# Rail shuttle with roller conveyor

**Who needs it, and why**
Plant builders join pallet lines that meet a transport aisle at right angles. They need a low car on two floor rails that takes a pallet on, carries it along the aisle and hands it over along or across the track, without a forklift.

**Load**
- One pallet, 800 × 1,200 or 1,200 × 1,200 mm, its 1,200 mm bottom boards along the track
- 1,000 kg, centre of gravity up to 100 mm off the pallet's middle

**Neighbours**
- Roller conveyors at both track ends, carrying height 585 mm
- Chain conveyors on one long side, carrying height 550 mm, starting 950 mm from the track's middle line
- Other long side: free up to 1,650 mm from that line
- Heights to match within 5 mm

**Performance**
- Travel 0.8 m/s where the aisle is long enough
- Conveying at least 12 m/min both ways
- Change of conveying direction within 4 s
- Stops within 10 mm of a station

**Site**
- Dry hall, 5 to 40 °C, level concrete, inside a fence
- 16 hours a day
- 400 V three-phase, 2,970 W of motor power
- Track length follows the aisle; the acceptance track is 2.8 m long

**Safety and service**
- Emergency stop on the car, at least 600 mm above the floor
- Wearing parts changed with the car on its track

**Business**
- 12 a year
- Car and acceptance track together under 1,000 kg, for our lifting gear
- Build cost aim: €30,000 with track. Processes and suppliers are open.

The designer's answer:

## Two directions at two heights

The rollers outside carry at 585 mm and the chains at 550 mm, so a pallet that changes direction also changes height by 35 mm. The load weighs 9.81 kN. I allow 775 kg for car and track together and, to be safe, count all of it as moving: 1,775 kg.

| Question | Taken | Weighed against it | Why that loses |
|---|---|---|---|
| Changing direction | Fixed chain strands; a roller deck rises between them | Strands rising through fixed rollers | Fixed rollers would stand at 585 mm, so the strands would carry above that and miss the 550 mm conveyors |
| | | Turntable | A 1,200 mm square pallet sweeps a 1,697 mm circle, and the height still needs a lift |
| Lifting | One camshaft, four rods, four bell cranks | Four screw jacks | Four gearboxes and their link shafts, against the cost aim |
| | | Cams straight under the deck | One shaft carries the deck on one line, and a load 100 mm off the middle tips it |
| Travel | One gearmotor on a through axle | A motor for each front wheel | A second brake and inverter for the same force |
| Power | Cable in a drag chain | Battery | A pack that lasts 16 hours a day, and its charger, against the cost aim |

Roller tops stand at 535 mm when down and 585 mm when up; the strands' chain tops stay at 549 mm. The 50 mm stroke puts the rollers 14 mm below the chains or 36 mm above them.

Chain conveyors take one side, so the travel and lift motors, the boxes and the cable trough go on the other.

## Eighteen rollers around nine strands

A 1,200 mm pallet lies on 12 rollers, 818 N each on average; with its load off-centre, the last one can see about 1.3 kN as the pallet rolls on. Their bearings are 1,520 mm apart. Even with that force in the middle, a 50 × 2 mm tube sees 1,300 × 1,520 / 4 / 3,480 mm³ = 142 MPa.

One 3/8 inch chain drives all the rollers. It dips round an idler or the drive sprocket under every strand, and round one more idler in each end group, which wraps each roller sprocket by about a quarter turn or more. At 5 % rolling resistance the load needs 491 N × 25 mm × 21/13 = 20 N m at the gearbox; the 0.37 kW motor with 20:1 worm gives 39.

Each strand is a chain on an HDPE guide between two 4 mm steel cheeks. One shaft drives all nine. At a friction of 0.2 it needs 1,962 N × 32 mm = 63 N m; 0.75 kW through 18.5:1 gives 88. The guides are fast in the middle. At ±650 mm they have 12 mm holes for M6 bolts, so they can grow with the hall's temperature.

## Lifting four corners from one shaft

Eccentrics of 25 mm throw push rods to bell cranks with equal 125 mm arms, so half a turn lifts 50 mm. With the deck estimated at 213 kg, the worst torque, at mid-stroke, is 11.9 kN × 25 mm = 298 N m. The 0.75 kW gearmotor gives 85 N m; a 1:1 chain at 97 % and a 7.5:1 worm at 72 % make that 85 × 7.5 × 0.97 × 0.72 = 445 N m, of which I count on 400. At 10.7 rpm a stroke takes 2.8 s.

Both ends of the stroke are dead centres: an overrun of 10° costs 25 × (1 − cos 10°) = 0.4 mm. The worm does not lock itself, so the brake holds between them: 5 × 17.5 × 7.5 = 656 N m.

With the load 100 mm off both ways, one lever carries 4.3 kN. While a pallet rolls on, its middle still 350 mm short of the deck's, that grows to 9.81 × 0.67 × 0.77 + 0.6 = 5.7 kN. Bronze blocks on the levers' pins slide in slots of the deck's uprights and take up the arc. Two guide rods hold the deck in place; the rear one runs in a slot, for the scatter of two welded frames.

## Running on one guiding rail

Four 160 mm polyurethane wheels are rated for 700 kg each. The worst sees 1,000 × 1,500/1,700 × 805/1,410 = 504 kg of load, as an 800 mm wide pallet leaves across the track and is about to reach the next conveyor. An even quarter of the car adds 194 kg, which makes 698 kg and leaves no margin, so the wheel loads have to be weighed, and stronger wheels fitted if one passes 700 kg. Track rollers flank the left rail only, so gauge errors cannot jam the car.

Travel needs about 350 N at 2 % resistance. The 1.1 kW motor at 12:1 gives 83 N m / 0.08 m = 1,040 N, and 118 rpm × π × 0.16 m = 0.99 m/s. The gearbox rides on the axle, and a torque arm holds it between rubber washers.

The chassis is welded box section. At its guide sleeve's 40 mm hole an end beam keeps 12,800 mm³. As a pallet rolls on, load and deck bend it there by 4.8 kN × 0.85 m − 5.7 kN × 0.44 m = 1.57 kN m: 123 MPa.

## Twelve a year: no tooling

Castings would need patterns, so shapes come from sawn sections, laser-cut sheet and turned bar.

| Pieces | Material | Process |
|---|---|---|
| Chassis beams, lift beams, rails | S235 | sawn, drilled, welded, painted |
| Side plates, stands, cheeks, pads | S235 | laser-cut, bent, tapped |
| Stops; trough | S235 | laser-cut, bent; zinc-plated; galvanised |
| Levers | S355 | laser-cut web, turned shaft and boss, welded |
| Lever housings | S235 | milled, bored |
| Shafts, eccentrics, guide rods | C45 | bright bar or turned; keyways milled or broached |
| Rollers | S235 tube, S355 stubs | sawn; turned; welded with their sprockets |
| Chain guides, return rails, skid | HDPE | sawn, routed, drilled |
| Slide blocks, slotted bush | phosphor bronze | sawn or turned; reamed or milled |
| Side panel | acrylic | laser-cut, bent hot |

Gearmotors, worm gearbox, bearing units, wheels, sprockets, chains, sensors and boxes are bought.

## Cables, stopping and the stop button

Five cables and an earth wire run through a 114 × 35 mm drag chain. Its trough comes in 650 mm lengths, to follow the aisle. Cables to the deck hang in a loop that takes the stroke.

The deck is too low for the stop button, so a side panel carries the boxes and puts it at 617 mm.

The buffers suit creep only: ½ × 1,775 × 0.2² = 36 J. At full speed it would be 870 J. A fail-safe reader over a floor code tape therefore reports position and speed to a safety controller in the plant's floor cabinet, which has to brake the car before it reaches them.

## Building and servicing

Weld and paint the frames; lay the track; fit axles, wheels and travel drive. Lower in the camshaft with its eccentrics and rods, then the stands, the roller frame and the levers. Shims under the lever housings level the deck. Strands, rollers, sensors and stops follow.

To change a left wheel, its axle is pushed up to 345 mm to the right, at the front with the travel gearbox off; its keyway runs out at the end, so the wheel drops out with its key. Two screws free the outrigger's cap over the lift chain.

## Check against the brief

| Target | Verdict |
|---|---|
| 1,000 kg, 100 mm off | To be tested; on paper rollers at 142 and end beams at 123 MPa stay under S235's yield of 235, and the lift needs 298 of 400 N m; the levers' strength isn't shown and has to be worked out; the wheels are at their rating with no margin; strand legs see below |
| Pallet sizes | Met: rollers 1,448 mm long, deck 1,710 mm |
| 585 and 550 mm, within 5 mm | Met when empty: 585 and 549; sag under load is open: 1.3 kN in its middle bends a roller by 5.2 mm, so the sag under a pallet's boards has to be calculated, then tested |
| Roller conveyors at the track ends | Open: the 350 mm above needs their last rollers 95 mm from the docked deck, but the buffers stand at 150 mm and the rails' ends at 360 mm. If they end with the rails, a wheel sees 1,000 × 950/1,700 × 1,420/1,410 + 194 = 757 kg, too much; stations and overhang must be settled with the buyer |
| 950 mm side | Met by the car: 916 mm; on the floor the rail tabs reach 995 mm, under the conveyors, if the buyer can keep that strip free |
| 1,650 mm side | Met: 1,480 mm |
| Track length | Met for acceptance: rails 2,800 mm, with the cable trough beside them reaching 300 mm past one end; rail joints and a longer drag chain for an aisle have still to be drawn |
| Travel 0.8 m/s | Met: 0.99 m/s; the acceptance track is too short to reach it |
| Conveying 12 m/min | Met: rollers 17.5, strands 15.1 |
| Direction change 4 s | To be tested: the stroke takes 2.8 s at full speed, which leaves 1.2 s for ramps and brakes |
| Stop within 10 mm | To be tested; the docking sensor releases handover only within 6 mm |
| 16 hours a day; 5 to 40 °C | To be tested, once fatigue is worked out for the turning rollers and the end beams' welded guide sleeves |
| 400 V, 2,970 W | Met: 1,100 + 750 + 750 + 370 W |
| Stop button 600 mm | Met: 617 mm |
| Service on the track | To be tested |
| Under 1,000 kg | To be tested: estimated at 775 kg, to be weighed |
| €30,000 | Not costed; one motor per function and no tooling serve it, but parts and work must be priced |

Open before release:
- If the car creeps onto its buffers, the load pushes on the strands' legs: an estimated 190 MPa in S235, to be checked against the buffers' force and tested.
- Chains and the gap under the deck are open, so the car depends on the fence; the buyer has yet to confirm interlocked gates.
- If a wheel's set screw lets go, the wheel can shift 2 mm; the rail has 15 mm to spare on each side, but service must check the screws.

design.py (build123d, millimetres) builds the pieces and their assembly, and ends with product, the parts list, where each made piece names the folder of its shop programs. Its other words: bodies: what moves as one, the first standing still; joins: how the copies of a body hold; joints: a tree, each at 0 in the pose drawn; stops: copies that meet at the end of a range; loops: pins that close a linkage; couples: gears, screws, belts and cables; cables: drawn only; order: each copy with the way it comes from, and how far; show: about six seconds of the product at work; stands: false if it is held, hung or bolted down; mounted: what a wall, door or bench holds; carries: the load of its use; yearly: how many are made in a year; spec: the ratings, loads, sizes and flows of such a product; drives: what moves each axis; tools: tool points with their payload; tolerances: datums, sizes and fits that matter, by piece. Part 1 of 6:

FILE: design.py
"""Rail shuttle: a car on two floor rails, with nine fixed chain strands and a lifting deck of eighteen rollers."""
import math
from collections import defaultdict
from contextlib import contextmanager
from functools import cache

from build123d import *


# ---------------------------------------------------------------- track
RAIL_W, RAIL_H, RAIL_X = 80, 25, 850
RAIL_ENDS = (-1500, 1300)
TAB, TAB_T, ANCHOR_OUT = 105, 6, 75
TAB_BEVEL = 4  # a groove weld fills it flush, so that no bead stands under the track rollers
TAB_ROWS = ((-1375, 1), (-775, -1), (50, 1), (650, -1), (1175, 1))  # along the rail; outside or inside it
STOP_INSET, STOP_L, STOP_H, STOP_T = 115, 100, 95, 6
STOP_BOLTS = (40, 80)  # behind the bracket's face
STOP_XS, STOP_SEAT_L = (-RAIL_X, RAIL_X - RAIL_W), 130  # the right stops stand on seats inside their rail, where the end beams meet them fully
STEM_Z, STEM_L = 95, 170
BUFFER_D, BUFFER_L, BUFFER_REACH = 60, 35, 95
TROUGH_X, TROUGH_W, TROUGH_H, TROUGH_T = -1340, 120, 40, 1.5
TROUGH_FROM, TROUGH_L, TROUGHS = -350, 650, 3  # lengths that meet on the feet
FOOT_L, FOOT_W, FOOT_T, FOOT_ANCHOR = 200, 70, 6, 110
FOOT_ROWS = ((-315, -1), (-225, 1), *[(TROUGH_FROM + k * TROUGH_L, -1) for k in range(1, TROUGHS)], (1530, -1))  # along the trough; the side with the anchor
FOOT_SCREWS = 40  # each side of the trough's middle
DRAG_W, DRAG_H, DRAG_PITCH, DRAG_TONGUE = 114, 35, 50, 3  # the trough's walls guide it
DRAG_FIXED_Y, DRAG_MOVING_Y, DRAG_R = -225, 535, 125
DRAG_LYING_Y, DRAG_RIDING_Y = 920, 1220  # the ends of the links that always lie and of those that always ride
DRAG_BEND_Y, DRAG_TAIL = 1350, 200  # the bend's centre, and the links that lie in the trough before it
TROUGH_FLOOR = FOOT_T + TROUGH_T
DRAG_LOWER_Z = TROUGH_FLOOR + DRAG_H / 2
DRAG_UPPER_Z = DRAG_LOWER_Z + 2 * DRAG_R
DOCK_GAP = 150  # from a station to its buffers
MARK_W, MARK_L, MARK_T = 30, 12, 6  # a reflector on the floor at each station; the docking sensor sees it within 6 each way
CODE_X, CODE_W, CODE_T, CODE_RUNOUT = 180, 25, 0.3, 40  # the position code runs on beyond each end of the travel
CODE_RAIL_W, CODE_LANE, CODE_ANCHOR_YS = 70, 18, (-300, 0, 300)  # the tape lies on one side of that rail's middle, the anchors on the other
MOTOR_CABLE_D, CONTROL_CABLE_D, LEAD_D, EARTH_WIRE_D = 11, 10, 5, 4
TRUNK = {"lift": (MOTOR_CABLE_D, -29, -42, 22), "travel": (MOTOR_CABLE_D, -16.5, -14, 22), "strands": (MOTOR_CABLE_D, -4, 0, 44), "rollers": (MOTOR_CABLE_D, 8.5, 14, 22),
         "control": (CONTROL_CABLE_D, 20, 42, 22), "earth": (EARTH_WIRE_D, 29, 22, 43)}  # diameter, lane in the drag chain, x and z on the connector plate
CONNECTOR_Y, CONNECTOR_T, CONNECTOR_L, CLAMP_H = -345, 3, 38, 25

# ---------------------------------------------------------------- chassis
WALL, CORNER, VENT_D = 3, 6, 6  # of the box sections
CHASSIS_Z, BEAM_H = 70, 100
CHASSIS_TOP = CHASSIS_Z + BEAM_H
DECK_X, DECK_Y = 790, 855
BEAM_W, CROSS_W, SIDE_W = 60, 50, 80
CHASSIS_LEFT, CHASSIS_RIGHT = -940, 840
LONG_X = (-580, 440)  # the long beams, and the stands, levers and uprights over them
CROSS_Y, REAR_CROSS_Y = 595, 430
SIDE_X, SIDE_HOLE_Y = -910, -385
PASS_D = 42.2  # holes for the axles, the lift chain and the cable duct
DUCT_D, DUCT_WALL, DUCT_Y, DUCT_Z = 42, 2, -160, 120
WIDE_W, WIDE_H = 160, 80  # outrigger and motor bridge
OUTRIGGER_END, BRIDGE_Y = -1435, -410
CAP_T, CAP_LIP, PAD_T = 3, 10, 12  # an end beam's cap hangs below it
CAP_TAB_W, CAP_TAB_L, CAP_SCREWS, CAP_SCREW_AT = 50, 34, 15, 22  # the outrigger's cap is screwed on by a tab inside the rear wall
APRON = (-1150, -800, 340, 6)  # from x, to x, width, thickness
CHASSIS_EARTH = (-1130, 150)  # on the apron
TRAY_T, TRAY_H, TRAY_W, TRAY_Z = 2, 24, 60, 94  # between the long beams
SIDE_TRAY_X, SIDE_TRAY_W, SIDE_TRAY_YS = -1176, 50, (-90, 300)  # on the outrigger
WHEEL_PLATE_T, WHEEL_PLATE_Z, INNER_PLATE_X, RIGHT_PLATE_X = 12, 40, -795, 803
WHEEL_D, WHEEL_W, AXLE_D, AXLE_Y = 160, 50, 35, 705
AXLE_Z = RAIL_H + WHEEL_D / 2
HUB_FROM, HUB_TO, HUB_SCREW, WHEEL_KEY = -30, 50, 34, (-20, 43)  # along the wheel's axis
AXLE_RIGHT = RAIL_X + HUB_TO
END_PLATE_D, END_PLATE_T = 55, 6  # bolted to an axle's end, outside the overhung wheel
WHEEL_SPACER_D, WHEEL_SPACER_BORE, WHEEL_FLOAT = 45, AXLE_D + 0.2, 2  # spacers shut each hub in against the bearings' inner rings, with play for the welded plates' scatter
TRACK_ROLLER_D, TRACK_ROLLER_GAP, BOSS_D, BOSS_L = 35, 1, 40, 38
STUD_D, STUD_L, STUD_THREAD_L, STUD_SEAT_L = 16, 32.4, 17, 16.5  # track roller KR35: a plain shank h7, and M16 x 1.5 at its tip
TRACK_ROLLER_XS = [-RAIL_X + side * (RAIL_W / 2 + TRACK_ROLLER_GAP + TRACK_ROLLER_D / 2) for side in (-1, 1)]
TRAVEL_X, TRAVEL_TOP = -1100, AXLE_Z + 98  # middle and top of the gearbox
HOLLOW_L, HOLLOW_DEPTH, GEAR_KEY_L = 122, 40, 70  # a gearbox's hollow shaft; how far a shaft goes past its middle
DRIVE_AXLE_LEFT, IDLE_AXLE_LEFT = TRAVEL_X - HOLLOW_DEPTH, -1000
TORQUE_X, TORQUE_Z, TORQUE_T = -1082, TRAVEL_TOP + 30, 12  # the bolt through the gearbox's two upright lugs and the torque arm's tongue
TORQUE_LUG_W, TORQUE_LUG_T, TORQUE_LUG_FOOT, TORQUE_LUG_BOLT = 30, 6, 40, 26
TORQUE_RUBBER_D, TORQUE_RUBBER_T, TONGUE_H = 28, 8, 32
TORQUE_GAP = TORQUE_T / 2 + TORQUE_RUBBER_T  # from the axle to each lug
TORQUE_BOLTS = [(TORQUE_X, side * (TORQUE_GAP + TORQUE_LUG_BOLT) - AXLE_Y) for side in (-1, 1)]
TORQUE_ARM_X, TORQUE_PLATE_Y, TORQUE_PLATE_H = -1032, -610, 80  # behind the gearbox the arm comes down to the wheel plate
TORQUE_PLATE_T, TORQUE_THROAT, TORQUE_THROAT_R = 20, 64, 20  # the arm's inside corner, from the axle and its radius
GUIDE_Y, GUIDE_D, GUIDE_BOLT_Z, GUIDE_BOTTOM = DECK_Y - BEAM_W / 2, 20, 215, 90
GUIDE_ROD_D, GUIDE_SEAT_D = GUIDE_D - 0.2, GUIDE_D - 0.02  # where the rod slides, and where it sits in the lift beam
SLEEVE_D, SLEEVE_BORE, GUIDE_BOSS_D, GUIDE_BUSH_L, GUIDE_BUSH_RIM = 40, 23, 18, 21.5, 1.5
WIDE_SLEEVE_BORE, GUIDE_SLOT = 32, 27  # the rear rod floats along the track, for the scatter of two welded frames

# ---------------------------------------------------------------- side frame
ARM_YS, ARM_ZS, ARM_W, ARM_H, ARM_WALL, POST_TOP = (-475, -245), (CHASSIS_Z, 92), 30, 40, 2, 545
PANEL_X, PANEL_T, PANEL_FROM, PANEL_TO, PANEL_Z, PANEL_TOP, ROOF = -1306, 5, -490, -88, 60, 664, 160
PANEL_BOLT_ZS, PANEL_BOLT_HOLE, INSERT_D = (83, 510), 11, 14  # the wide holes let the sheet grow with warmth
BOX_L, BOX_H, BOX_DEPTH, BOX_LID, BOX_WALL, BOX_Z = 160, 125, 88, 28, 3, 590
SIGNAL_BOX_Y, POWER_BOX_Y = -400, -215
BOX_BOLTS, BOX_BOSSES, BOX_CORNER = ((-50, 48), (50, -48)), (-30, 20), (70, 52.5)
LINK_GLAND, CONTROL_SOCKET = (0, 40), (52, -26)  # along and up on a box's back
SIGNAL_SOCKETS = {"dock": (-52, -20), "deck low": (-26, -20), "deck high": (0, -20), "presence": (26, -20),
                  "front cell": (-52, 20), "left cell": (-26, 20), "rear cell": (26, 20), "right cell": (52, 20)}
POWER_SOCKETS = {"reader": (0, -20)}
PLUG_SIZES = {12: (8, 15, 36, 4), 17: (10, 22, 48, 4)}  # round connectors M12 x 1 and M17 x 1: thread length, the plug's diameter and length, the socket's collar
BUTTON_AT, BUTTON_D, BUTTON_L, BUTTON_H = (27, 55), 22, 35, 36  # the stop button, up and out on the rear box's rear wall
COVER_X, COVER_LEFT, COVER_TOP, COVER_T, COVER_FROM, COVER_TO = -1250, -1445, 380, 3, -83, 430
COVER_BOTTOM, COVER_GUSSET, COVER_PAD_T = 195, 150, 8
COVER_BAR, COVER_POST_YS, COVER_POST_L, COVER_BOLT_ZS = 20, (60, 410), 170, (60, 140)  # the bolts from a post's foot
BRACKET_T = 6
SWITCH_D, SWITCH_L, SWITCH_H, SWITCH_FOOT, SWITCH_SCREWS, SWITCH_SCREW_AT = 40, 46, 28, (68, 40, 10), 27, 24  # a round inductive switch on its foot
LIFT_SENSOR_X, LIFT_SENSOR_Y, LIFT_SENSOR_ZS = 55, -747, (195, 304)
DOCK_BRACKET_X, DOCK_BRACKET_L, DOCK_BRACKET_ZS, DOCK_BRACKET_LIP, DOCK_BRACKET_T = -988, 68, (44, 122), 32, 4  # under the rear side arm
DOCK_SENSOR, DOCK_SENSOR_Z, DOCK_SCREWS, DOCK_LENS = (62, 26, 21), 76, 25, -14  # length, height, depth; its screws and lens from its middle
DOCK_HOLES = (17, 11)  # in the bracket, for the sensor's socket and its beam
DOCK_FACE_Y = ARM_YS[1] + ARM_W / 2
READER, READER_H, READER_Y, READER_PLATE_L = 70, 50, -265, 155  # the position reader hangs behind the motor bridge
READER_SCREWS = [(a * 29, b * 29) for a in (-1, 1) for b in (-1, 1)]
PRESENCE, PRESENCE_PLATE_L = (50, -265), 130

# ---------------------------------------------------------------- cable ways: P-clips on welded studs
CLIP_D, BUNDLE_D, CLIP_T, CLIP_REACH = 11, 22, 1.5, 10  # a clip holds a cable or two leads, a large one nine leads
WELD_STUD_L, WELD_FLANGE_D, WELD_FLANGE_T = 12, 7.5, 1
CLIP_OFF, BUNDLE_OFF = [d / 2 + CLIP_T + WELD_FLANGE_T for d in (CLIP_D, BUNDLE_D)]  # from the face that carries the clip
BUNDLE_CLIP_ZS, BUNDLE_CLIP_X, CONTROL_CLIP_Z, STOOL_CLIP_Z = (440, 260), -1160, 360, 212
ROLLER_CLIP_YS, ROLLER_CLIP_Z, ROLLER_LOOP_Y = (130, 275, 420), 112, 450
LEFT_LOOP_Y, LEFT_CLIP_YS = -300, (-345, -620)
RIGHT_LOOP_Y, RIGHT_CLIP_YS, RIGHT_CLIP_Z = -290, (-270, -80), 320

# ---------------------------------------------------------------- lift
STROKE = 50
THROW = STROKE / 2
BLOCK_PAD_T, BLOCK_H, BLOCK_BOLTS = 20, 47.6, 127  # pillow block UCP207
CAM_Z = CHASSIS_TOP + BLOCK_PAD_T + BLOCK_H
CAM_D, CAM_LEFT, CAM_RIGHT = 35, -605, 548
LIFT_X, LIFT_Y, MOTOR_PAD_T, SPIGOT_D = -1350, 10, 8, 80  # the gearmotor lies on the outrigger, with its hollow shaft upright
BEVEL_XS, BEVEL_YS, BEVEL_H, BEVEL_MOTOR_X = (-62, 84), (-78, 62), 100, 20  # its case, about that shaft
BEVEL_BOLTS, BEVEL_BOLT_SEAT = [(a * 47, b * 47) for a in (-1, 1) for b in (-1, 1)], 83
PINION_SHAFT_D, LIFT_HOLLOW_D, SHRINK_D, SHRINK_AT, SHRINK_H = 30, 44, 90, 106, 22
LIFT_TEETH, LIFT_PITCHES, LIFT_CHAIN_Z, LIFT_HUB_D = 17, 170, 105, 50  # a chain runs inside the outrigger to a worm gearbox on the camshaft
SKID_W, SKID_L, SKID_T, SKID_SCREWS = 30, 110, 10, 13  # it carries the middle of both runs
WORM_RATIO, WORM_CENTRES, WORM_H, WORM_W, WORM_SHAFT_D = 7.5, 80, 100, 110, 25
WORM_FOOT, WORM_FOOT_Y, WORM_FEET, WORM_SLIDE = (200, 120, 14), 50, (78, 45), 14  # the gearbox slides along the camshaft to tension the chain
FOOT_SHIM_W, FOOT_SHIM_T, FOOT_SHIMS = 30, 1.2, 3  # none to six shims under each side bring it to the camshaft's height
WORM_PAD_T, WORM_BEAM_H = 20, 40  # the foot bolts end inside the pad with any number of shims
ECCENTRIC_D, RACE_D, RACE_W = 100, 125, 13  # ball bearing 61820
ECCENTRIC_W, ECCENTRIC_RIM, ECCENTRIC_X = 32, 108, 68  # two eccentrics meet so far right of their long beam
ROD_T, ROD_W, ROD_EYE, ROD_END, ROD_GAP, ROD_PIN_L, ARM_BORE = 12, 32, 150, 36, 1, 25, 18
ECCENTRIC_FLANGE, ROD_BORE = (ECCENTRIC_W - RACE_W) / 2, RACE_D + 0.05  # the outer ring is held by retaining compound
ROD_CLAMP_XS = (95, 370, 660)
PIVOT_Y, PIVOT_Z, LEVER = 695, 415, 125
END_THREAD_L = 28  # of the M12 in a shaft's end
JOURNAL_D, PIN_D, PIN_THREAD_L = 45, 20, 20
SHIM_T, SHIMS, SHIM_TAB = 1, 3, 10  # under each housing; none to six of them level that corner of the deck
HOUSING_W, HOUSING_L, HOUSING_BORE, HOUSING_BOLTS = 58, 84, 50, 22
DOWEL_D, DOWEL_L, DOWEL_X, DOWEL_Y = 8, 28, 14, 32  # they take the rod's twist off the housing's bolts
DOWEL_SPARE = SHIMS * SHIM_T  # under the stand's flange, so that a dowel still fills its hole with six shims
SHOULDER, PIN_FROM, PIN_TO = 31.8, -9.5, 10.5  # from the housing's middle
LEVER_WEB_T, LEVER_HUB_D, LEVER_EYE_D = 20, 84, 64
HUB_STEPS, HUB_D, HUB_ENDS = ((60, 45),), 70, ((56, 32), (40, 48))  # diameter and end of each step: before the web from the housing's middle, then from the web's face
BOSS_STEPS, LEVER_BOSS_D, BOSS_ENDS = ((48, 22), (64, 42)), 78, ((42, 34), (26, 62))
CAP_STEPS = ((58, 14), (46, 45))  # the cap on a lever shaft's left end
SLIDE, SLIDE_L = 30, 19.5
SLIDE_FLOAT = 6  # each way in the upright's slot: half the lever's arc, and more than the rear guide rod's float
STAND_TOP, STAND_T, STAND_W, STAND_Y = 325, 6, 60, 747
STAND_Z = CHASSIS_TOP + PAD_T
STAND_BOLT_YS, STAND_RIB_YS, STAND_RIB_H = (-600, -200, 200, 600), (-744, -655, 655, 744), 115
STAND_STRUT_Y = 625
SWING = math.degrees(math.asin(THROW / LEVER))  # of a lever, each way from level
SAG = LEVER * (1 - math.cos(math.radians(SWING)))
ROD_RISE = math.degrees(math.atan2(PIVOT_Z - CAM_Z, PIVOT_Y) - math.asin((LEVER - SAG / 4) / math.hypot(PIVOT_Y, PIVOT_Z - CAM_Z)))
DROP_ANGLE = math.radians(270 - ROD_RISE + SWING)
CRANK_PIN = (THROW * math.cos(math.radians(ROD_RISE)), CAM_Z - THROW * math.sin(math.radians(ROD_RISE)))  # y and z for a front lever, deck down
DROP_PIN = (-PIVOT_Y + LEVER * math.cos(DROP_ANGLE), PIVOT_Z + LEVER * math.sin(DROP_ANGLE))
LIFT_PIN = (-PIVOT_Y - LEVER + SAG, PIVOT_Z - THROW)
ROD_L = math.dist(CRANK_PIN, DROP_PIN)

# ---------------------------------------------------------------- roller deck
SEAM, LIFT_BEAM = 6, 100
LIFT_Z = CHASSIS_TOP + SEAM
LIFT_TOP = LIFT_Z + LIFT_BEAM
PLATE_T, PLATE_TOP, PLATE_FLANGE, NOTCH_W, NOTCH_Z, NOTCH_R = 6, 480, 46, 50, 410, 6
LEFT_NOTCH_R = 12  # wider roots, as the left plate spans between the lift beams by itself
LOWER_FLANGE_LAP, RELIEF_W = 30, 8  # the left plate's lower edge is folded in against its twist, and laps each lift beam
RIB_W = 38  # behind the teeth of the right side plate
UPRIGHT_T, UPRIGHT_TOP = 12, 428
SKIRT, TUBE_HOLE_YS, TUBE_HOLE_Z = 22, (0, 665), 215  # the right plate laps a box section; a cable enters and leaves it
STRAND_YS = (-610, -425, -240, -120, 0, 120, 240, 425, 610)
ROLLER_GAP, ROLLER_PITCH = 60, 65  # from a strand; within a group
ROLLER_YS = sorted({y + side * ROLLER_GAP for y in STRAND_YS for side in (-1, 1)} | {side * (STRAND_YS[-1] + ROLLER_GAP + k * ROLLER_PITCH) for side in (-1, 1) for k in (1, 2)})
ROLLER_D, ROLLER_WALL, ROLLER_LEFT, ROLLER_RIGHT = 50, 2, -742, 706
UNIT_X, UNIT_H, UNIT_L, UNIT_W, UNIT_BOLTS, UNIT_RING = 760, 30.2, 63, 30, 47, (-12, 18)  # tapped-base bearing unit
ROLLER_Z = PLATE_TOP + UNIT_H
STUB_D, STUB_COLLAR, STUB_PLUG, STUB_END, STUB_VENT = 17, 22, 12, 780, 4
STUB_SEAT, STUB_FACE, STUB_FILLET = 20, 2, 1  # the sprocket's seat, and the plug's face that its hub is welded to
CHAIN_06B, CHAIN_08B = (9.525, 6.35, 8.2, 5.72, 13.5, 5.3), (12.7, 8.51, 11.8, 7.75, 17, 7.2)  # ISO 606: pitch, roller, plate height, inner width, width, tooth
ROLLER_TEETH, IDLER_TEETH, LINK_TEETH = 13, 21, 19  # the drive sprockets of rollers and strands have the idlers' teeth
ROLLER_HUB_D, ROLLER_HUB_L = 28, 25  # of a stock sprocket 06B-1 with 13 teeth
HUB_L, SPROCKET_SCREW = 30, 8  # the hubs of the keyed sprockets; the set screw from the hub's end
CHAIN_X = ROLLER_RIGHT + STUB_FACE + ROLLER_HUB_L - CHAIN_06B[5] / 2
DIP_Z, RETURN_Z, CORNER_YS = 365, 313, (-762, 790)
END_DIP_Y = 708  # a further idler between the second and third roller from each end, so that every sprocket is wrapped
ROLLER_PITCHES, TAKE_UP_SLOT = 764, (396, 441)  # the front one slides down its slot to tension the chain
LUG_TOP, TAKE_UP_LUG_T, JACK_X, JACK_L, JACK_THREAD = 355, 12, 762, 100, 14  # the screw that draws it down
IDLER_W, IDLER_BOLT_HOLE = 20, 10.2  # of the strands
DECK_IDLER_W, DECK_IDLER_HOLE, STANDOFF_D = 18.3, 16.5, 50
ROLLER_DRIVE, ROLLER_MOTOR_BOLTS = (STRAND_YS[-2], DIP_Z), 30  # under a strand, where the chain wraps the sprocket by half a turn
ROLLER_MOTOR_X = DECK_X - 2 * PLATE_T - SIDE_W
DIP_YS = [*[y for y in STRAND_YS if y != ROLLER_DRIVE[0]], END_DIP_Y]
RIB_YS = ROLLER_YS[2:-2]
POST_D, POST_WALL, POST_Y, POST_FROM, POST_TO, POST_PLATE_T = 60, 2, 745, 405, 692, 6
POST_BOLT_YS, POST_BOLT_ZS, REFLECTOR_Z, CELL_HOLE, SWIVEL_D = (-42, 42), (415, 455), 605, 26, 24
POST_MIDDLE = DECK_X + POST_PLATE_T + POST_D / 2
REFLECTOR_Y, REFLECTOR_PLATE_W, REFLECTOR_PLATE_L, REFLECTOR_BOLT = 797, 50, 60, 10  # a thin post's foot
REFLECTOR_POST_D, REFLECTOR_POST_Y, REFLECTOR_POST_TOP = 14, 812, 745
HOLDER, HOLDER_L, REFLECTOR_T = 30, 66, 3  # a block on that rod carries a reflector for each of two beams
LOW_CELL = (STRAND_YS[-1] + ROLLER_GAP + ROLLER_PITCH / 2, 528)  # its beam rises from between two rollers, through a pallet's bottom boards
HIGH_CELL_Z, CELL_PLATE_W, CELL_PLATE_L, CELL_INSET = 663, 44, 50, 25  # its beam falls across the strands' noses, through a pallet's top boards
SWIVEL_BALL_Z = 6

# ---------------------------------------------------------------- strands
CHEEK_T = 4  # the legs take the load's push when the car stops
CHEEK_TOP, CHEEK_BOTTOM, NOSE_X, NOSE_FROM, NOSE_Z = 528, 470, 905, 800, 440
LEG_W, LEG_FOOT, LEG_BOLT = 60, 32, 31
STRAND_Z, END_X = 545, -850  # the chain's pitch line; the left end idler
STRAND_PITCHES, STRAND_SLOT = 400, (843, 863)  # two screws draw the right one out along its slot to tension the chain
DRAW_W, DRAW_T, DRAW_REACH, DRAW_THREAD = 28, 10, 40, 10  # a link outside each cheek, from that idler's bolt to its screw
DRAW_Y, DRAW_PLATE_L, DRAW_PLATE_T = IDLER_W / 2 + CHEEK_T + DRAW_T / 2, 56, 5  # the screws' heads bear on a plate across the cheeks' ends
RETURN_RAIL_XS, RETURN_RAIL_H, RETURN_BOLT_XS = (-720, 140), 20, (-570, -20)  # it carries the chain's long lower run over the gearmotor
SHAFT_X, SHAFT_Z, SHAFT_D, SHAFT_END, OVAL_BOLTS = 250, 375, 30, 668, 117  # flange unit UCFL206
OVAL_BEARINGS = (STRAND_YS[0], STRAND_YS[2], STRAND_YS[-3], STRAND_YS[-1])  # the strands that carry the shaft
GUIDE_X, GUIDE_W, GUIDE_TONGUE, GUIDE_FORK, GUIDE_BOLT_XS = 865, 30, 20, 806, (-650, 0, 650)
GUIDE_FORK_W, GUIDE_FORK_R, GUIDE_SLIP_HOLE = 21, 7, 12
GUIDE_RIDGE = 5  # the chain's rollers run on it
STRIP_X, STRIP_W, STRIP_L, STRIP_T, STRIP_BOLT_ZS = -893, 22, 76, 3, (455, 503)
LINK_Y, LINK_PITCHES = -305, 78  # the chain from the gearmotor to the shaft
STRAND_MOTOR_X = SHAFT_X - (LINK_PITCHES - LINK_TEETH) * CHAIN_08B[0] / 2
STRAND_MOTOR_Y, STRAND_MOTOR_H, STRAND_MOTOR_FEET = -335, 90, (55, 45)
STOOL_T, STOOL_W, STOOL_L = 5, 140, 200

PAYLOAD = 1000
EDGE_BREAK = 0.3  # by hand, on sawn ends and on the outlines of sheet pieces that are too large for the tumbler
RIGHT, LEFT, BACK, FRONT, UP, DOWN = (1, 0, 0), (-1, 0, 0), (0, 1, 0), (0, -1, 0), (0, 0, 1), (0, 0, -1)
BASE = (Align.CENTER, Align.CENTER, Align.MIN)
PITCHES = {4: 0.7, 5: 0.8, 6: 1, 8: 1.25, 10: 1.5, 12: 1.75, 14: 2, 16: 2}
CLEAR = {4: 4.5, 5: 5.5, 6: 6.6, 8: 9, 10: 11, 12: 13.5, 16: 17.5}
HEXAGONS = {4: (7, 2.8, 3.2, 5), 5: (8, 3.5, 4.7, 6.2), 6: (10, 4, 5.2, 7), 8: (13, 5.3, 6.8, 9.2), 10: (16, 6.4, 8.4, 11.4),
            12: (18, 7.5, 10.8, 14.4), 14: (21, 8.8, 12.8, 17), 16: (24, 10, 14.8, 19.6)}  # across flats, head, nut, lock nut
KEYS = {17: (5, 5, 3, 2.3), 20: (6, 6, 3.5, 2.8), 25: (8, 7, 4, 3.3), 30: (8, 7, 4, 3.3), 35: (10, 8, 5, 3.3)}  # DIN 6885: width, height, in shaft, in hub
LARGE_WASHERS = {6: (22, 6.6, 2), 8: (28, 9, 3), 10: (34, 11, 3), 12: (44, 13.5, 4)}  # ISO 7094: diameter, bore, thickness
KEY_PLAY = 0.08  # in a hub, D10
# Bearing inserts: the inner ring's diameter, its bore, its ends from the housing's origin, its grub screws
AXLE_INSERT, CAM_INSERT = (46, AXLE_D, 1.5, 44.4, 8), (46, CAM_D, -17.5, 25.4, 8)
SHAFT_INSERT, ROLLER_INSERT = (40, SHAFT_D, 2, 40, 6), (26, STUB_D, *UNIT_RING, 5)


def pitch_radius(teeth, chain=CHAIN_06B):
    return chain[0] / 2 / math.sin(math.pi / teeth)


IDLER_R = pitch_radius(IDLER_TEETH)
END_Z, SNUB_Z = STRAND_Z - IDLER_R, STRAND_Z - 3 * IDLER_R
SNUB_IDLERS = ((SHAFT_X + 2 * IDLER_R, SNUB_Z), (SHAFT_X - 2 * IDLER_R, SNUB_Z))
CORNER_IDLERS = [(y, RETURN_Z + IDLER_R) for y in CORNER_YS]


def chain_runs(wheels, chain):
    """For wheels (x, y, teeth), which the chain rounds anticlockwise if teeth is positive: centre, signed radius, the angle at which it arrives, and its wrap."""
    circles = [(x, y, math.copysign(pitch_radius(abs(teeth), chain), teeth)) for x, y, teeth in wheels]
    leave = [math.atan2(y1 - y0, x1 - x0) - math.acos((r0 - r1) / math.hypot(x1 - x0, y1 - y0)) for (x0, y0, r0), (x1, y1, r1) in zip(circles, [*circles[1:], circles[0]])]
    return [(x, y, r, come, (go - come) % math.tau if r > 0 else -((come - go) % math.tau)) for (x, y, r), come, go in zip(circles, [leave[-1], *leave], leave)]


def chain_pitches(wheels, chain=CHAIN_06B):
    """The chain's length: its straight runs, and the teeth that it wraps."""
    runs = chain_runs(wheels, chain)
    straight = sum(math.sqrt(math.dist(a[:2], b[:2]) ** 2 - (a[2] - b[2]) ** 2) for a, b in zip(runs, [*runs[1:], runs[0]]))
    return straight / chain[0] + sum(run[4] * teeth / math.tau for run, (*_, teeth) in zip(runs, wheels))


def tensioned(wheels_at, slot, pitches):
    """Where in its slot an idler makes a new chain taut."""
    return min((k / 10 for k in range(10 * slot[0], 10 * slot[1] + 1)), key=lambda place: abs(chain_pitches(wheels_at(place)) - pitches))


def strand_wheels(right_x):
    right_snub, left_snub = SNUB_IDLERS
    return [(right_x, END_Z, IDLER_TEETH), (END_X, END_Z, IDLER_TEETH), (*left_snub, -IDLER_TEETH), (SHAFT_X, SHAFT_Z, IDLER_TEETH), (*right_snub, -IDLER_TEETH)]


def roller_wheels(take_up_z):
    """Over the rollers, under a wheel at each strand and in each end group, and back along the bottom."""
    dips = [*[(y, DIP_Z) for y in DIP_YS], ROLLER_DRIVE, (-END_DIP_Y, take_up_z)]
    top = sorted([(y, ROLLER_Z, ROLLER_TEETH) for y in ROLLER_YS] + [(*p, -IDLER_TEETH) for p in dips], reverse=True)
    return [*[(*p, IDLER_TEETH) for p in CORNER_IDLERS], *top]


def lift_chain_y(x, run=0):
    """Where the lift chain's front run (-1), its middle or its rear run (1) crosses x."""
    slope = (-WORM_CENTRES - LIFT_Y) / (WORM_X - LIFT_X)
    return round(LIFT_Y + slope * (x - LIFT_X) + run * pitch_radius(LIFT_TEETH, CHAIN_08B))


STRAND_IDLERS = ((tensioned(strand_wheels, STRAND_SLOT, STRAND_PITCHES), END_Z), (END_X, END_Z), *SNUB_IDLERS)
TAKE_UP = (-END_DIP_Y, tensioned(roller_wheels, TAKE_UP_SLOT, ROLLER_PITCHES))
FIXED_IDLERS = [*[(y, DIP_Z) for y in DIP_YS], *CORNER_IDLERS]
TRAVEL = [tip - end * (STOP_INSET + BUFFER_REACH + DECK_Y) for end, tip in zip((-1, 1), RAIL_ENDS)]  # on the test track; in a plant the rails are as long as the aisle
DOCKS = (TRAVEL[0] + DOCK_GAP, TRAVEL[1] - DOCK_GAP)
CODE_L = TRAVEL[1] - TRAVEL[0] + 2 * CODE_RUNOUT
GUIDE_BOLT_HEIGHT = CHEEK_TOP - 11
RETURN_RAIL_Z = math.floor(END_Z - IDLER_R - CHAIN_06B[2] / 2) - RETURN_RAIL_H / 2  # its middle; the chain sags onto it
STRAND_RAIL_BOLTS = [*[(x, GUIDE_BOLT_HEIGHT) for x in GUIDE_BOLT_XS], *[(x, RETURN_RAIL_Z) for x in RETURN_BOLT_XS]]
WORM_X = LIFT_X + math.sqrt(((LIFT_PITCHES - LIFT_TEETH) * CHAIN_08B[0] / 2) ** 2 - (LIFT_Y + WORM_CENTRES) ** 2)


# ================================================================ features that many pieces share
def at(x, y, z, up=UP, along=None):
    """A place whose z points `up` and whose x points `along`."""
    return Plane((x, y, z), x_dir=along or (BACK if abs(up[0]) == 1 else RIGHT), z_dir=up).location


def drill(d, points, way=UP, depth=None):
    """Holes from the points along `way`; without a depth, through everything on that line."""
    with Locations(*[at(*p, way) for p in points]):
        Cylinder(d / 2, depth or 4000, align=BASE if depth else Align.CENTER, mode=Mode.SUBTRACT)


def block(x0, x1, y0, y1, z0, z1, mode=Mode.ADD):
    with Locations(((x0 + x1) / 2, (y0 + y1) / 2, (z0 + z1) / 2)):
        Box(abs(x1 - x0), abs(y1 - y0), abs(z1 - z0), mode=mode)


def round_bar(d, point, way, length, along=None):
    with Locations(at(*point, way, along)):
        Cylinder(d / 2, length, align=BASE)


def outline(points, radius=0):
    """A sketch through the points, its corners rounded."""
    turning = sum(a[0] * b[1] - b[0] * a[1] for a, b in zip(points, [*points[1:], points[0]]))
    with BuildSketch(mode=Mode.PRIVATE) as sketch:
        Polygon(*(points if turning > 0 else points[::-1]), align=None)
        if radius:
            fillet(sketch.vertices(), radius)
    return sketch.sketch


def bend_radius(t):
    return t if t < 6 else 8


def folded(points, t):
    """The section of a sheet with square bends: one face follows the points, the metal lies on their left."""
    near = [Vector(p) for p in points]
    ways = [(b - a).normalized() for a, b in zip(near, near[1:])]
    lefts = [Vector(-w.Y, w.X) * t for w in ways]
    far = [near[0] + lefts[0], *[p + a + b for p, a, b in zip(near[1:], lefts, lefts[1:])], near[-1] + lefts[-1]]
    with BuildSketch(mode=Mode.PRIVATE) as section:
        Polygon(*near, *far[::-1], align=None)
        for p, q, a, b in zip(near[1:], far[1:], ways, ways[1:]):
            outer, inner = (p, q) if a.cross(b).Z > 0 else (q, p)
            fillet(section.vertices().sort_by_distance(outer)[0], bend_radius(t) + t)
            fillet(section.vertices().sort_by_distance(inner)[0], bend_radius(t))
    return section.sketch


def brushed(sheet, t, edge):
    """A sheet piece with its outline and slots broken by `edge` on both sides; with 0 it stays as the laser leaves it."""
    if not edge:
        return sheet
    normals = defaultdict(list)
    with BuildPart() as piece:
        add(sheet)
        for face in piece.faces():
            for border in face.edges().filter_by(lambda border: not border.is_closed):
                normals[border].append(face.normal_at(border @ 0.5))
        chamfer([border for border, sides in normals.items() if len(sides) == 2 and abs(sides[0].dot(sides[1])) < 0.1 and not math.isclose(border.length, t)], edge)
    return piece.part


def break_ends(stock, axis):
    """Deburrs both sawn ends of the bar or tube that is being built."""
    first, *_, last = stock.edges().group_by(axis)
    chamfer(first + last, EDGE_BREAK)


def box_section(w, h, wall=WALL):
    with BuildSketch(mode=Mode.PRIVATE) as section:
        RectangleRounded(w, h, 2 * wall)
        RectangleRounded(w - 2 * wall, h - 2 * wall, wall, mode=Mode.SUBTRACT)
    return section.sketch


def beam(w, h, x0, x1, wall=WALL, across=(), upright=()):
    """Box section along x with a vent below; holes (d, x, z) across it and (d, x, y) upright."""
    with BuildPart() as tube:
        extrude(Plane.YZ.offset(x0) * box_section(w, h, wall), x1 - x0)
        break_ends(tube, Axis.X)
        drill(VENT_D, [(x0 + 60, 0, -h / 2)], UP, wall)
        for d, x, z in across:
            drill(d, [(x, 0, z)], BACK)
        for d, x, y in upright:
            drill(d, [(x, y, 0)])
    return tube.part


def plate(w, h, t, radius=2, holes=()):
    """A rectangle about the origin with holes (d, x, y)."""
    with BuildPart() as piece:
        with BuildSketch():
            RectangleRounded(w, h, radius)
            for d, x, y in holes:
                with Locations((x, y)):
                    Circle(d / 2, mode=Mode.SUBTRACT)
        extrude(amount=t)
    return piece.part


def square_bar(size, length, holes=()):
    """Along z, with holes (d, z) along x."""
    with BuildPart() as bar:
        Box(size, size, length, align=BASE)
        break_ends(bar, Axis.Z)
        for d, z in holes:
            drill(d, [(0, 0, z)], RIGHT)
    return bar.part


def gusset(a, b, t, clip):
    """A right triangle with legs a and b; its corner is clipped to clear a bend."""
    with BuildPart() as piece:
        extrude(outline([(clip, 0), (a, 0), (a, 2 * t), (2 * t, b), (0, b), (0, clip)]), t)
    return piece.part


def turned(profile):
    """A solid of revolution about z through the points (radius, z); a third number is the fillet in that corner."""
    with BuildPart() as piece:
        with BuildSketch(Plane.XZ) as section:
            add(outline([point[:2] for point in profile]))
            for r, z, radius in [point for point in profile if len(point) == 3]:
                fillet(section.vertices().sort_by_distance((r, z, 0))[0], radius)
        revolve(axis=Axis.Z)
    return piece.part


def sleeve_profile(d, bore, length, edge=0.5):
    r, s = d / 2, bore / 2
    return [(s + edge, 0), (r - edge, 0), (r, edge), (r, length - edge), (r - edge, length), (s + edge, length), (s, length - edge), (s, edge)]


def stepped_profile(start, steps, bore=0):
    """From `start` through the steps (diameter, end), with every outer edge chamfered."""
    radii, z, points = [0, *[d / 2 for d, _ in steps], 0], start, []
    for (d, end), before, after in zip(steps, radii, radii[2:]):
        r, edge = d / 2, 2 if d > 60 else 1
        points += [(r - edge, z), (r, z + edge)] if r > before else [(r, z)]
        points += [(r, end - edge), (r - edge, end)] if r > after else [(r, end)]
        z = end
    mouth = bore / 2 + 0.5 if bore else 0
    return [(mouth, start), *points, (mouth, z), *([(bore / 2, z - 0.5), (bore / 2, start + 0.5)] if bore else [])]


def hub_keyway(bore, z0, z1):
    """A hub's keyway toward +x, in a bore along z."""
    width, _, _, depth = KEYS[bore]
    block(0, bore / 2 + depth, -(width + KEY_PLAY) / 2, (width + KEY_PLAY) / 2, z0, z1, Mode.SUBTRACT)


def keyway(d, z0, z1):
    """The sketch of a shaft's keyway on its floor, facing +x, for a shaft along z."""
    width, _, depth, _ = KEYS[d]
    with BuildSketch(mode=Mode.PRIVATE) as slot:
        SlotOverall(z1 - z0, width)
    return Plane((d / 2 - depth, 0, (z0 + z1) / 2), x_dir=UP, z_dir=RIGHT) * slot.sketch


def shaft(d, z0, z1, keyways, tapped_ends=(), opposite=()):
    """Bright bar, tolerance h9, along z with keyways toward +x, and `opposite` ones toward -x."""
    with BuildPart() as bar:
        round_bar(d, (0, 0, z0), UP, z1 - z0)
        chamfer(bar.edges().filter_by(GeomType.CIRCLE), 1)
        for a, b in keyways:
            extrude(keyway(d, a, b), d / 2, mode=Mode.SUBTRACT)
        for a, b in opposite:
            extrude(keyway(d, a, b).rotate(Axis.Z, 180), d / 2, mode=Mode.SUBTRACT)
        for z in tapped_ends:
            drill(12, [(0, 0, z)], UP if z == z0 else DOWN, END_THREAD_L)
    return bar.part


def channel(w, h, t, y0, y1):
    """A folded U along y, open at the top."""
    with BuildPart() as piece:
        extrude(Plane.XZ.offset(-y1) * folded([(-w / 2, h), (-w / 2, 0), (w / 2, 0), (w / 2, h)], t), y1 - y0)
    return piece.part


def hexagon(flats):
    with BuildSketch(mode=Mode.PRIVATE) as sketch:
        RegularPolygon(flats / 2, 6, major_radius=False)
    return sketch.sketch


# ================================================================ track
@cache
def make_rail():
    with BuildPart() as rail:
        block(-RAIL_W / 2, RAIL_W / 2, *RAIL_ENDS, 0, RAIL_H)
        break_ends(rail, Axis.Y)
        drill(12, [(0, tip + end * (y - STOP_INSET), 0) for end, tip in zip((-1, 1), RAIL_ENDS) for y in STOP_BOLTS])
    return rail.part


@cache
def make_rail_tab():
    """Its bevelled edge, toward -x, butts against the rail."""
    with BuildPart() as tab:
        Box(TAB, TAB, TAB_T, align=BASE)
        fillet(tab.edges().filter_by(Axis.Z).group_by(Axis.X)[-1], 2)
        chamfer(tab.edges().filter_by(Axis.Y).group_by(Axis.X)[0].sort_by(Axis.Z)[-1], TAB_BEVEL)
        drill(CLEAR[12], [(ANCHOR_OUT - TAB / 2, 0, 0)])
    return tab.part


@cache
def make_code_rail(edge=EDGE_BREAK):
    return brushed(plate(CODE_RAIL_W, CODE_L, TAB_T, holes=[(CLEAR[12], CODE_LANE, y) for y in CODE_ANCHOR_YS]), TAB_T, edge)


@cache
def make_stop_seat():
    """A length of the rail's bar, about the stop's two bolts."""
    with BuildPart() as seat:
        block(-RAIL_W / 2, RAIL_W / 2, -STOP_SEAT_L / 2, STOP_SEAT_L / 2, 0, RAIL_H)
        break_ends(seat, Axis.Y)
        drill(12, [(0, y - sum(STOP_BOLTS) / 2, 0) for y in STOP_BOLTS])
    return seat.part


@cache
def make_stop_bracket():
    with BuildPart() as bracket:
        extrude(Plane.YZ * folded([(-STOP_L, 0), (0, 0), (0, STOP_H)], STOP_T), RAIL_W / 2, both=True)
        drill(CLEAR[12], [(0, -y, 0) for y in STOP_BOLTS], UP, STOP_T)
        drill(CLEAR[16], [(0, 0, STEM_Z - RAIL_H)], FRONT, STOP_T)
    return bracket.part


@cache
def make_stop_gusset():
    return gusset(STOP_L - 2 * STOP_T, STOP_H - 2 * STOP_T, STOP_T, 10)


@cache
def make_trough(edge=EDGE_BREAK):
    with BuildPart() as trough:
        add(channel(TROUGH_W, TROUGH_H, TROUGH_T, 0, TROUGH_L))
        drill(CLEAR[6], [(side * FOOT_SCREWS, DRAG_FIXED_Y - TROUGH_FROM, 0) for side in (-1, 1)])  # for the chain's fixed end; in the other lengths they drain
    return brushed(trough.part, TROUGH_T, edge)


@cache
def make_connector_plate():
    """It closes the trough's front end; about the trough's middle, on the floor."""
    half, low, top, peak = TROUGH_W / 2 - TROUGH_T, TROUGH_FLOOR, 52, 58
    with BuildPart() as piece:
        extrude(outline([(-half, low), (half, low), (half, top), (16, top), (10, peak), (-10, peak), (-16, top), (-half, top)], 2), CONNECTOR_T)
        for name, (_, _, x, z) in TRUNK.items():
            drill(CLEAR[6] if name == "earth" else 17.5, [(x, z, 0)])
    return piece.part


@cache
def make_trough_foot():
    middle = (TROUGH_W - FOOT_L) / 2  # of the trough
    return plate(FOOT_L, FOOT_W, FOOT_T, holes=[(CLEAR[12], middle + FOOT_ANCHOR, 0), (6, middle - FOOT_SCREWS, 0), (6, middle + FOOT_SCREWS, 0)])


# ================================================================ chassis
INNER_Y = DECK_Y - BEAM_W
MIDDLE_Z = CHASSIS_Z + BEAM_H / 2
AXLE_BOLTS = [(a, b) for a in (-46, 46) for b in (-46, 46)]  # flange unit UCF207


@cache
def make_end_beam():
    with BuildPart() as tube:
        add(beam(BEAM_W, BEAM_H, CHASSIS_LEFT, CHASSIS_RIGHT - CAP_T, upright=[(SLEEVE_D, 0, 0)]))
        chamfer(tube.edges().filter_by(GeomType.CIRCLE).group_by(SortBy.RADIUS)[-1], EDGE_BREAK)  # the guide sleeve's holes
    return tube.part


def lift_chain_holes(x):
    return [(PASS_D, lift_chain_y(x, run), LIFT_CHAIN_Z - MIDDLE_Z) for run in (-1, 1)]


def long_beam(holes=()):
    axles = [(PASS_D, end * AXLE_Y, AXLE_Z - MIDDLE_Z) for end in (-1, 1)]
    return beam(BEAM_W, BEAM_H, -INNER_Y, INNER_Y, across=[*axles, (PASS_D, DUCT_Y, DUCT_Z - MIDDLE_Z), *holes])


@cache
def make_left_long_beam():
    return long_beam(lift_chain_holes(LONG_X[0]))


@cache
def make_long_beam():
    return long_beam()


@cache
def make_side_beam():
    half = CROSS_Y - CROSS_W / 2
    return beam(SIDE_W, BEAM_H, -half, half, across=[*[(PASS_D, y, DUCT_Z - MIDDLE_Z) for y in (SIDE_HOLE_Y, DUCT_Y)], *lift_chain_holes(SIDE_X)])


@cache
def make_left_cross_beam():
    return beam(CROSS_W, BEAM_H, CHASSIS_LEFT, LONG_X[0] - BEAM_W / 2)


@cache
def make_right_cross_beam():
    return beam(CROSS_W, BEAM_H, LONG_X[1] + BEAM_W / 2, RIGHT_PLATE_X)


@cache
def make_rear_cross_beam():
    return beam(CROSS_W, BEAM_H, LONG_X[0] + BEAM_W / 2, LONG_X[1] - BEAM_W / 2)


@cache
def make_motor_bridge():
    return beam(WIDE_W, WIDE_H, LONG_X[0] + BEAM_W / 2, LONG_X[1] - BEAM_W / 2)


@cache
def make_outrigger():
    with BuildPart() as tube:
        add(beam(WIDE_W, WIDE_H, OUTRIGGER_END + CAP_T, SIDE_X - SIDE_W / 2))
        drill(SPIGOT_D, [(LIFT_X, LIFT_Y, WIDE_H / 2)], DOWN, WALL)  # the lift's sprocket goes in here
        drill(CLEAR[5], [(OUTRIGGER_END + CAP_SCREW_AT, WIDE_W / 2, side * CAP_SCREWS) for side in (-1, 1)], FRONT, WALL)
    return tube.part


@cache
def make_gearbox_beam():
    return beam(BEAM_H, WORM_BEAM_H, LONG_X[0] + BEAM_W / 2, round(WORM_X + WORM_FOOT[0] / 2))


DUCT_FROM, DUCT_TO = SIDE_X - SIDE_W / 2 - 5, LONG_X[0] + BEAM_W / 2 + 5


@cache
def make_cable_duct():
    with BuildPart() as duct:
        round_bar(DUCT_D, (0, 0, DUCT_FROM), UP, DUCT_TO - DUCT_FROM)
        drill(DUCT_D - 2 * DUCT_WALL, [(0, 0, 0)])
        break_ends(duct, Axis.Z)
    return duct.part


@cache
def make_cable_tray(edge=EDGE_BREAK):
    return brushed(channel(TRAY_W, TRAY_H, TRAY_T, LONG_X[0] + BEAM_W / 2, LONG_X[1] - BEAM_W / 2), TRAY_T, edge)


@cache
def make_side_tray(edge=EDGE_BREAK):
    return brushed(channel(SIDE_TRAY_W, TRAY_H, TRAY_T, *SIDE_TRAY_YS), TRAY_T, edge)


@cache
def make_end_beam_cap():
    return plate(BEAM_W, BEAM_H + CAP_LIP, CAP_T, CORNER)

@cache
def make_outrigger_cap():
    """It comes off to lay the lift chain round its sprocket, and to oil it."""
    wall = WIDE_W / 2 - WALL
    root = wall - bend_radius(CAP_T) - 2 * CAP_T
    with BuildPart() as cap:
        add(plate(WIDE_W, WIDE_H, CAP_T, CORNER))
        block(root, WIDE_W / 2, -CAP_TAB_W / 2 - CAP_T, CAP_TAB_W / 2 + CAP_T, 0, CAP_T, Mode.SUBTRACT)
        drill(CAP_T, [(root, side * (CAP_TAB_W + CAP_T) / 2, 0) for side in (-1, 1)])  # the bend reliefs' round ends
        extrude(Plane.XZ * folded([(root, 0), (wall, 0), (wall, CAP_TAB_L)], CAP_T), CAP_TAB_W / 2, both=True)
        drill(5, [(wall, side * CAP_SCREWS, CAP_SCREW_AT) for side in (-1, 1)], LEFT, CAP_T)
    return cap.part


def wheel_plate(front, back=CROSS_W / 2 - CROSS_Y):
    """About the front axle; it reaches from `front` to `back` and hangs down round the bearing."""
    a, b, top, low, lowest = front + AXLE_Y, back + AXLE_Y, CHASSIS_TOP - AXLE_Z, CHASSIS_Z - AXLE_Z, WHEEL_PLATE_Z - AXLE_Z
    with BuildPart() as piece:
        extrude(outline([(a, low), (-78, low), (-64, lowest), (64, lowest), (78, low), (b, low), (b, top), (a, top)], 3), WHEEL_PLATE_T)
        drill(50, [(0, 0, 0)])
        drill(12, [(*p, 0) for p in AXLE_BOLTS])
    return piece.part


@cache
def make_left_wheel_plate():
    return wheel_plate(-DECK_Y)


@cache
def make_inner_wheel_plate():
    return wheel_plate(-INNER_Y, -CROSS_Y - CROSS_W / 2)


@cache
def make_right_wheel_plate():
    return wheel_plate(-INNER_Y)


@cache
def make_stand_pad():
    return plate(46, 60, PAD_T, holes=[(10, 0, 0)])


@cache
def make_bearing_pad():
    return plate(48, 172, BLOCK_PAD_T, holes=[(14, 0, side * BLOCK_BOLTS / 2) for side in (-1, 1)])


WORM_BOLTS = [(a * WORM_FEET[0], b * WORM_FEET[1]) for a in (-1, 1) for b in (-1, 1)]
WORM_PAD_TOP = CAM_Z - WORM_H - FOOT_SHIMS * FOOT_SHIM_T
OUTRIGGER_TOP = CHASSIS_Z + WIDE_H
BEVEL_Z = OUTRIGGER_TOP + MOTOR_PAD_T
SKID_SHELF_W = SKID_W + 20
SKID_X, SKID_Z = SIDE_X + (SIDE_W + SKID_SHELF_W) / 2, LIFT_CHAIN_Z - CHAIN_08B[4] / 2 - 0.5 - SKID_T


def bevel_outline():
    (left, right), (front, back) = BEVEL_XS, BEVEL_YS
    return outline([(left, front), (right, front), (right, back), (left, back)], 18)


@cache
def make_motor_pad():
    """About the lift gearmotor's shaft; the hole takes that gearbox's spigot."""
    with BuildPart() as pad:
        extrude(bevel_outline(), MOTOR_PAD_T)
        drill(SPIGOT_D + 0.3, [(0, 0, 0)])
        drill(8, [(*p, 0) for p in BEVEL_BOLTS])
    return pad.part


@cache
def make_gearbox_pad():
    return plate(*WORM_FOOT[:2], WORM_PAD_T, holes=[(10, *p) for p in WORM_BOLTS])


@cache
def make_foot_shim():
    """Its slots open toward -y: it slides in from outside, past the slackened bolts."""
    with BuildPart() as shim:
        with BuildSketch():
            RectangleRounded(WORM_FOOT[1], FOOT_SHIM_W, 2)
            with Locations((0, FOOT_SHIM_W / 2)):
                RectangleRounded(2 * SHIM_TAB, 3 * SHIM_TAB, 2)
            with Locations(*[(side * WORM_FEET[1], -FOOT_SHIM_W / 2) for side in (-1, 1)]):
                SlotCenterToCenter(FOOT_SHIM_W, CLEAR[10], rotation=90, mode=Mode.SUBTRACT)
        extrude(amount=FOOT_SHIM_T)
    return shim.part


@cache
def make_skid_shelf():
    return plate(SKID_SHELF_W, SKID_L, BRACKET_T, holes=[(6, 0, side * SKID_SCREWS) for side in (-1, 1)])


@cache
def make_chain_skid():
    with BuildPart() as skid:
        Box(SKID_W, SKID_L, SKID_T, align=BASE)
        drill(CLEAR[6], [(0, side * SKID_SCREWS, 0) for side in (-1, 1)])
    return skid.part


APRON_X = (APRON[0] + APRON[1]) / 2


@cache
def make_apron(edge=EDGE_BREAK):
    return brushed(plate(APRON[1] - APRON[0], APRON[2], APRON[3], holes=[(6, CHASSIS_EARTH[0] - APRON_X, CHASSIS_EARTH[1])]), APRON[3], edge)


STOOL_H = SHAFT_Z - STRAND_MOTOR_H - CHASSIS_Z - WIDE_H


@cache
def make_stool_leg():  # it lies along the chain's pull
    return plate(STOOL_L, STOOL_H - STOOL_T, STOOL_T)


@cache
def make_stool_top():
    with BuildPart() as top:
        with BuildSketch():
            RectangleRounded(STOOL_L, STOOL_W + 2 * STOOL_T, 5)
            with GridLocations(2 * STRAND_MOTOR_FEET[0], 2 * STRAND_MOTOR_FEET[1], 2, 2):
                SlotOverall(21, CLEAR[8], mode=Mode.SUBTRACT)  # to tension the chain
        extrude(amount=STOOL_T)
    return top.part


def guide_sleeve_profile(bore):
    return sleeve_profile(SLEEVE_D - 0.2, bore, BEAM_H)


@cache
def make_guide_sleeve():
    return turned(guide_sleeve_profile(SLEEVE_BORE))


@cache
def make_wide_guide_sleeve():
    return turned(guide_sleeve_profile(WIDE_SLEEVE_BORE))


def slotted_bush_profile():
    r, rim, low = WIDE_SLEEVE_BORE / 2 + 0.025, SLEEVE_D / 2 - 1, GUIDE_BUSH_RIM - GUIDE_BUSH_L
    return [(0, low), (r - 1, low), (r, low + 1), (r, 0), (rim, 0), (rim, GUIDE_BUSH_RIM - 0.3), (rim - 0.3, GUIDE_BUSH_RIM), (0, GUIDE_BUSH_RIM)]


@cache
def make_slotted_guide_bush():
    """Its flange lies on z = 0; the greased slot lies along x."""
    with BuildPart() as bush:
        add(turned(slotted_bush_profile()))
        with BuildSketch():
            SlotOverall(GUIDE_SLOT, GUIDE_D)
        extrude(amount=GUIDE_BUSH_L, both=True, mode=Mode.SUBTRACT)
    return bush.part


def roller_boss_profile():
    """Bored H7 for the stud's plain shank over STUD_SEAT_L from its free end, and tapped beyond."""
    return sleeve_profile(BOSS_D, STUD_D, BOSS_L)


@cache
def make_roller_boss():
    return turned(roller_boss_profile())


SWITCH_SHELF_Z = LIFT_SENSOR_ZS[1] - SWITCH_H - BRACKET_T


@cache
def make_lift_sensor_bracket():
    """About the end beam's inner top edge; it passes under the lift beam and rises behind it, to the upper switch's shelf."""
    near, top = LIFT_SENSOR_Y + INNER_Y + SWITCH_SCREW_AT - SWITCH_FOOT[1] / 2, SWITCH_SHELF_Z - CHASSIS_TOP
    far = near + SWITCH_FOOT[1]
    with BuildPart() as bracket:
        extrude(outline([(0, -42), (far, -42), (far, top), (near, top), (near, -8), (0, -8)], 2), BRACKET_T)
        drill(5, [((near + far) / 2, LIFT_SENSOR_ZS[0] - CHASSIS_TOP + side * SWITCH_SCREWS, 0) for side in (-1, 1)])
    return bracket.part


@cache
def make_switch_shelf():
    return plate(SWITCH_FOOT[0] + 4, SWITCH_FOOT[1], BRACKET_T, 6, [(5, side * SWITCH_SCREWS, 0) for side in (-1, 1)])


@cache
def make_floor_sensor_bracket():
    """About the side arm's rear face, on the floor; its lip shields the docking sensor, which looks down through a hole."""
    (low, top), t = DOCK_BRACKET_ZS, DOCK_BRACKET_T
    with BuildPart() as bracket:
        extrude(Plane.YZ * folded([(t - DOCK_BRACKET_LIP, low), (t, low), (t, top)], t), DOCK_BRACKET_L / 2, both=True)
        drill(4, [(side * DOCK_SCREWS, 0, DOCK_SENSOR_Z) for side in (-1, 1)], BACK)
        drill(DOCK_HOLES[0], [(0, 0, DOCK_SENSOR_Z)], BACK)
        drill(DOCK_HOLES[1], [(DOCK_LENS, -DOCK_SENSOR[2] / 2, low)])
    return bracket.part


READER_INSET = (READER_PLATE_L - READER) / 2 - 5  # of the reader, from its plate's middle


@cache
def make_reader_plate():
    return plate(READER + 10, READER_PLATE_L, BRACKET_T, 4, [(CLEAR[5], x, READER_INSET + y) for x, y in READER_SCREWS])


def cell_plate(length):
    return plate(CELL_PLATE_W, length, POST_PLATE_T, 4, [(SWIVEL_D, 0, length / 2 - CELL_INSET)])


@cache
def make_presence_plate():
    return cell_plate(PRESENCE_PLATE_L)


def axle_keyways(left_end):
    """The left wheel's keyway runs out at the axle's end: the axle is pushed 345 to the right, and that wheel drops out with its key."""
    return [(left_end - KEYS[AXLE_D][0], WHEEL_KEY[1] - RAIL_X), (RAIL_X + WHEEL_KEY[0], RAIL_X + WHEEL_KEY[1])]


TRAVEL_KEYWAYS = [(TRAVEL_X - GEAR_KEY_L / 2, TRAVEL_X + GEAR_KEY_L / 2)]


@cache
def make_drive_axle():
    return shaft(AXLE_D, DRIVE_AXLE_LEFT, AXLE_RIGHT, axle_keyways(DRIVE_AXLE_LEFT), tapped_ends=(DRIVE_AXLE_LEFT, AXLE_RIGHT), opposite=TRAVEL_KEYWAYS)


@cache
def make_idle_axle():
    return shaft(AXLE_D, IDLE_AXLE_LEFT, AXLE_RIGHT, axle_keyways(IDLE_AXLE_LEFT), tapped_ends=(AXLE_RIGHT,))


@cache
def make_axle_end_plate():
    with BuildPart() as disc:
        Cylinder(END_PLATE_D / 2, END_PLATE_T, align=BASE)
        drill(CLEAR[12], [(0, 0, 0)])
    return disc.part


WHEEL_SPACER_L = (RAIL_X + HUB_FROM) - (RIGHT_PLATE_X - AXLE_INSERT[2]) - WHEEL_FLOAT
LONG_WHEEL_SPACER_L = (HUB_FROM - RAIL_X) - (CHASSIS_LEFT - WHEEL_PLATE_T - AXLE_INSERT[2])


def wheel_spacer_profile(length):
    return sleeve_profile(WHEEL_SPACER_D, WHEEL_SPACER_BORE, length)


@cache
def make_wheel_spacer():
    return turned(wheel_spacer_profile(WHEEL_SPACER_L))


@cache
def make_long_wheel_spacer():
    return turned(wheel_spacer_profile(LONG_WHEEL_SPACER_L))


TORQUE_PLATE_L = CHASSIS_LEFT - WHEEL_PLATE_T - TORQUE_ARM_X - TORQUE_T


@cache
def make_torque_arm():
    """About the axle; from its tongue it passes over and behind the axle bearing, which comes off under it."""
    top, back, low = TORQUE_Z - AXLE_Z + TONGUE_H / 2, TORQUE_PLATE_Y + AXLE_Y + TORQUE_PLATE_T, MIDDLE_Z - AXLE_Z - TORQUE_PLATE_H / 2
    with BuildPart() as arm:
        with BuildSketch() as sketch:
            add(outline([(-16, TORQUE_THROAT), (TORQUE_THROAT, TORQUE_THROAT), (TORQUE_THROAT, low), (back, low), (back, 72), (16, top), (-16, top)]))
            throat, *corners = sketch.vertices().sort_by_distance((TORQUE_THROAT, TORQUE_THROAT))
            fillet(corners, 6)
            fillet(sketch.vertices().sort_by_distance(throat)[0], TORQUE_THROAT_R)
        extrude(amount=TORQUE_T)
    return arm.part


@cache
def make_torque_plate():
    return plate(TORQUE_PLATE_L, TORQUE_PLATE_H, TORQUE_PLATE_T)


@cache
def make_torque_tongue():
    """About the bolt, which its hole clears widely: only the rubber washers bear on it."""
    with BuildPart() as tongue:
        with BuildSketch():
            Circle(TONGUE_H / 2)
            Rectangle(TORQUE_ARM_X - TORQUE_X, TONGUE_H, align=(Align.MIN, Align.CENTER))
        extrude(amount=TORQUE_T)
        drill(CLEAR[12], [(0, 0, 0)])
    return tongue.part
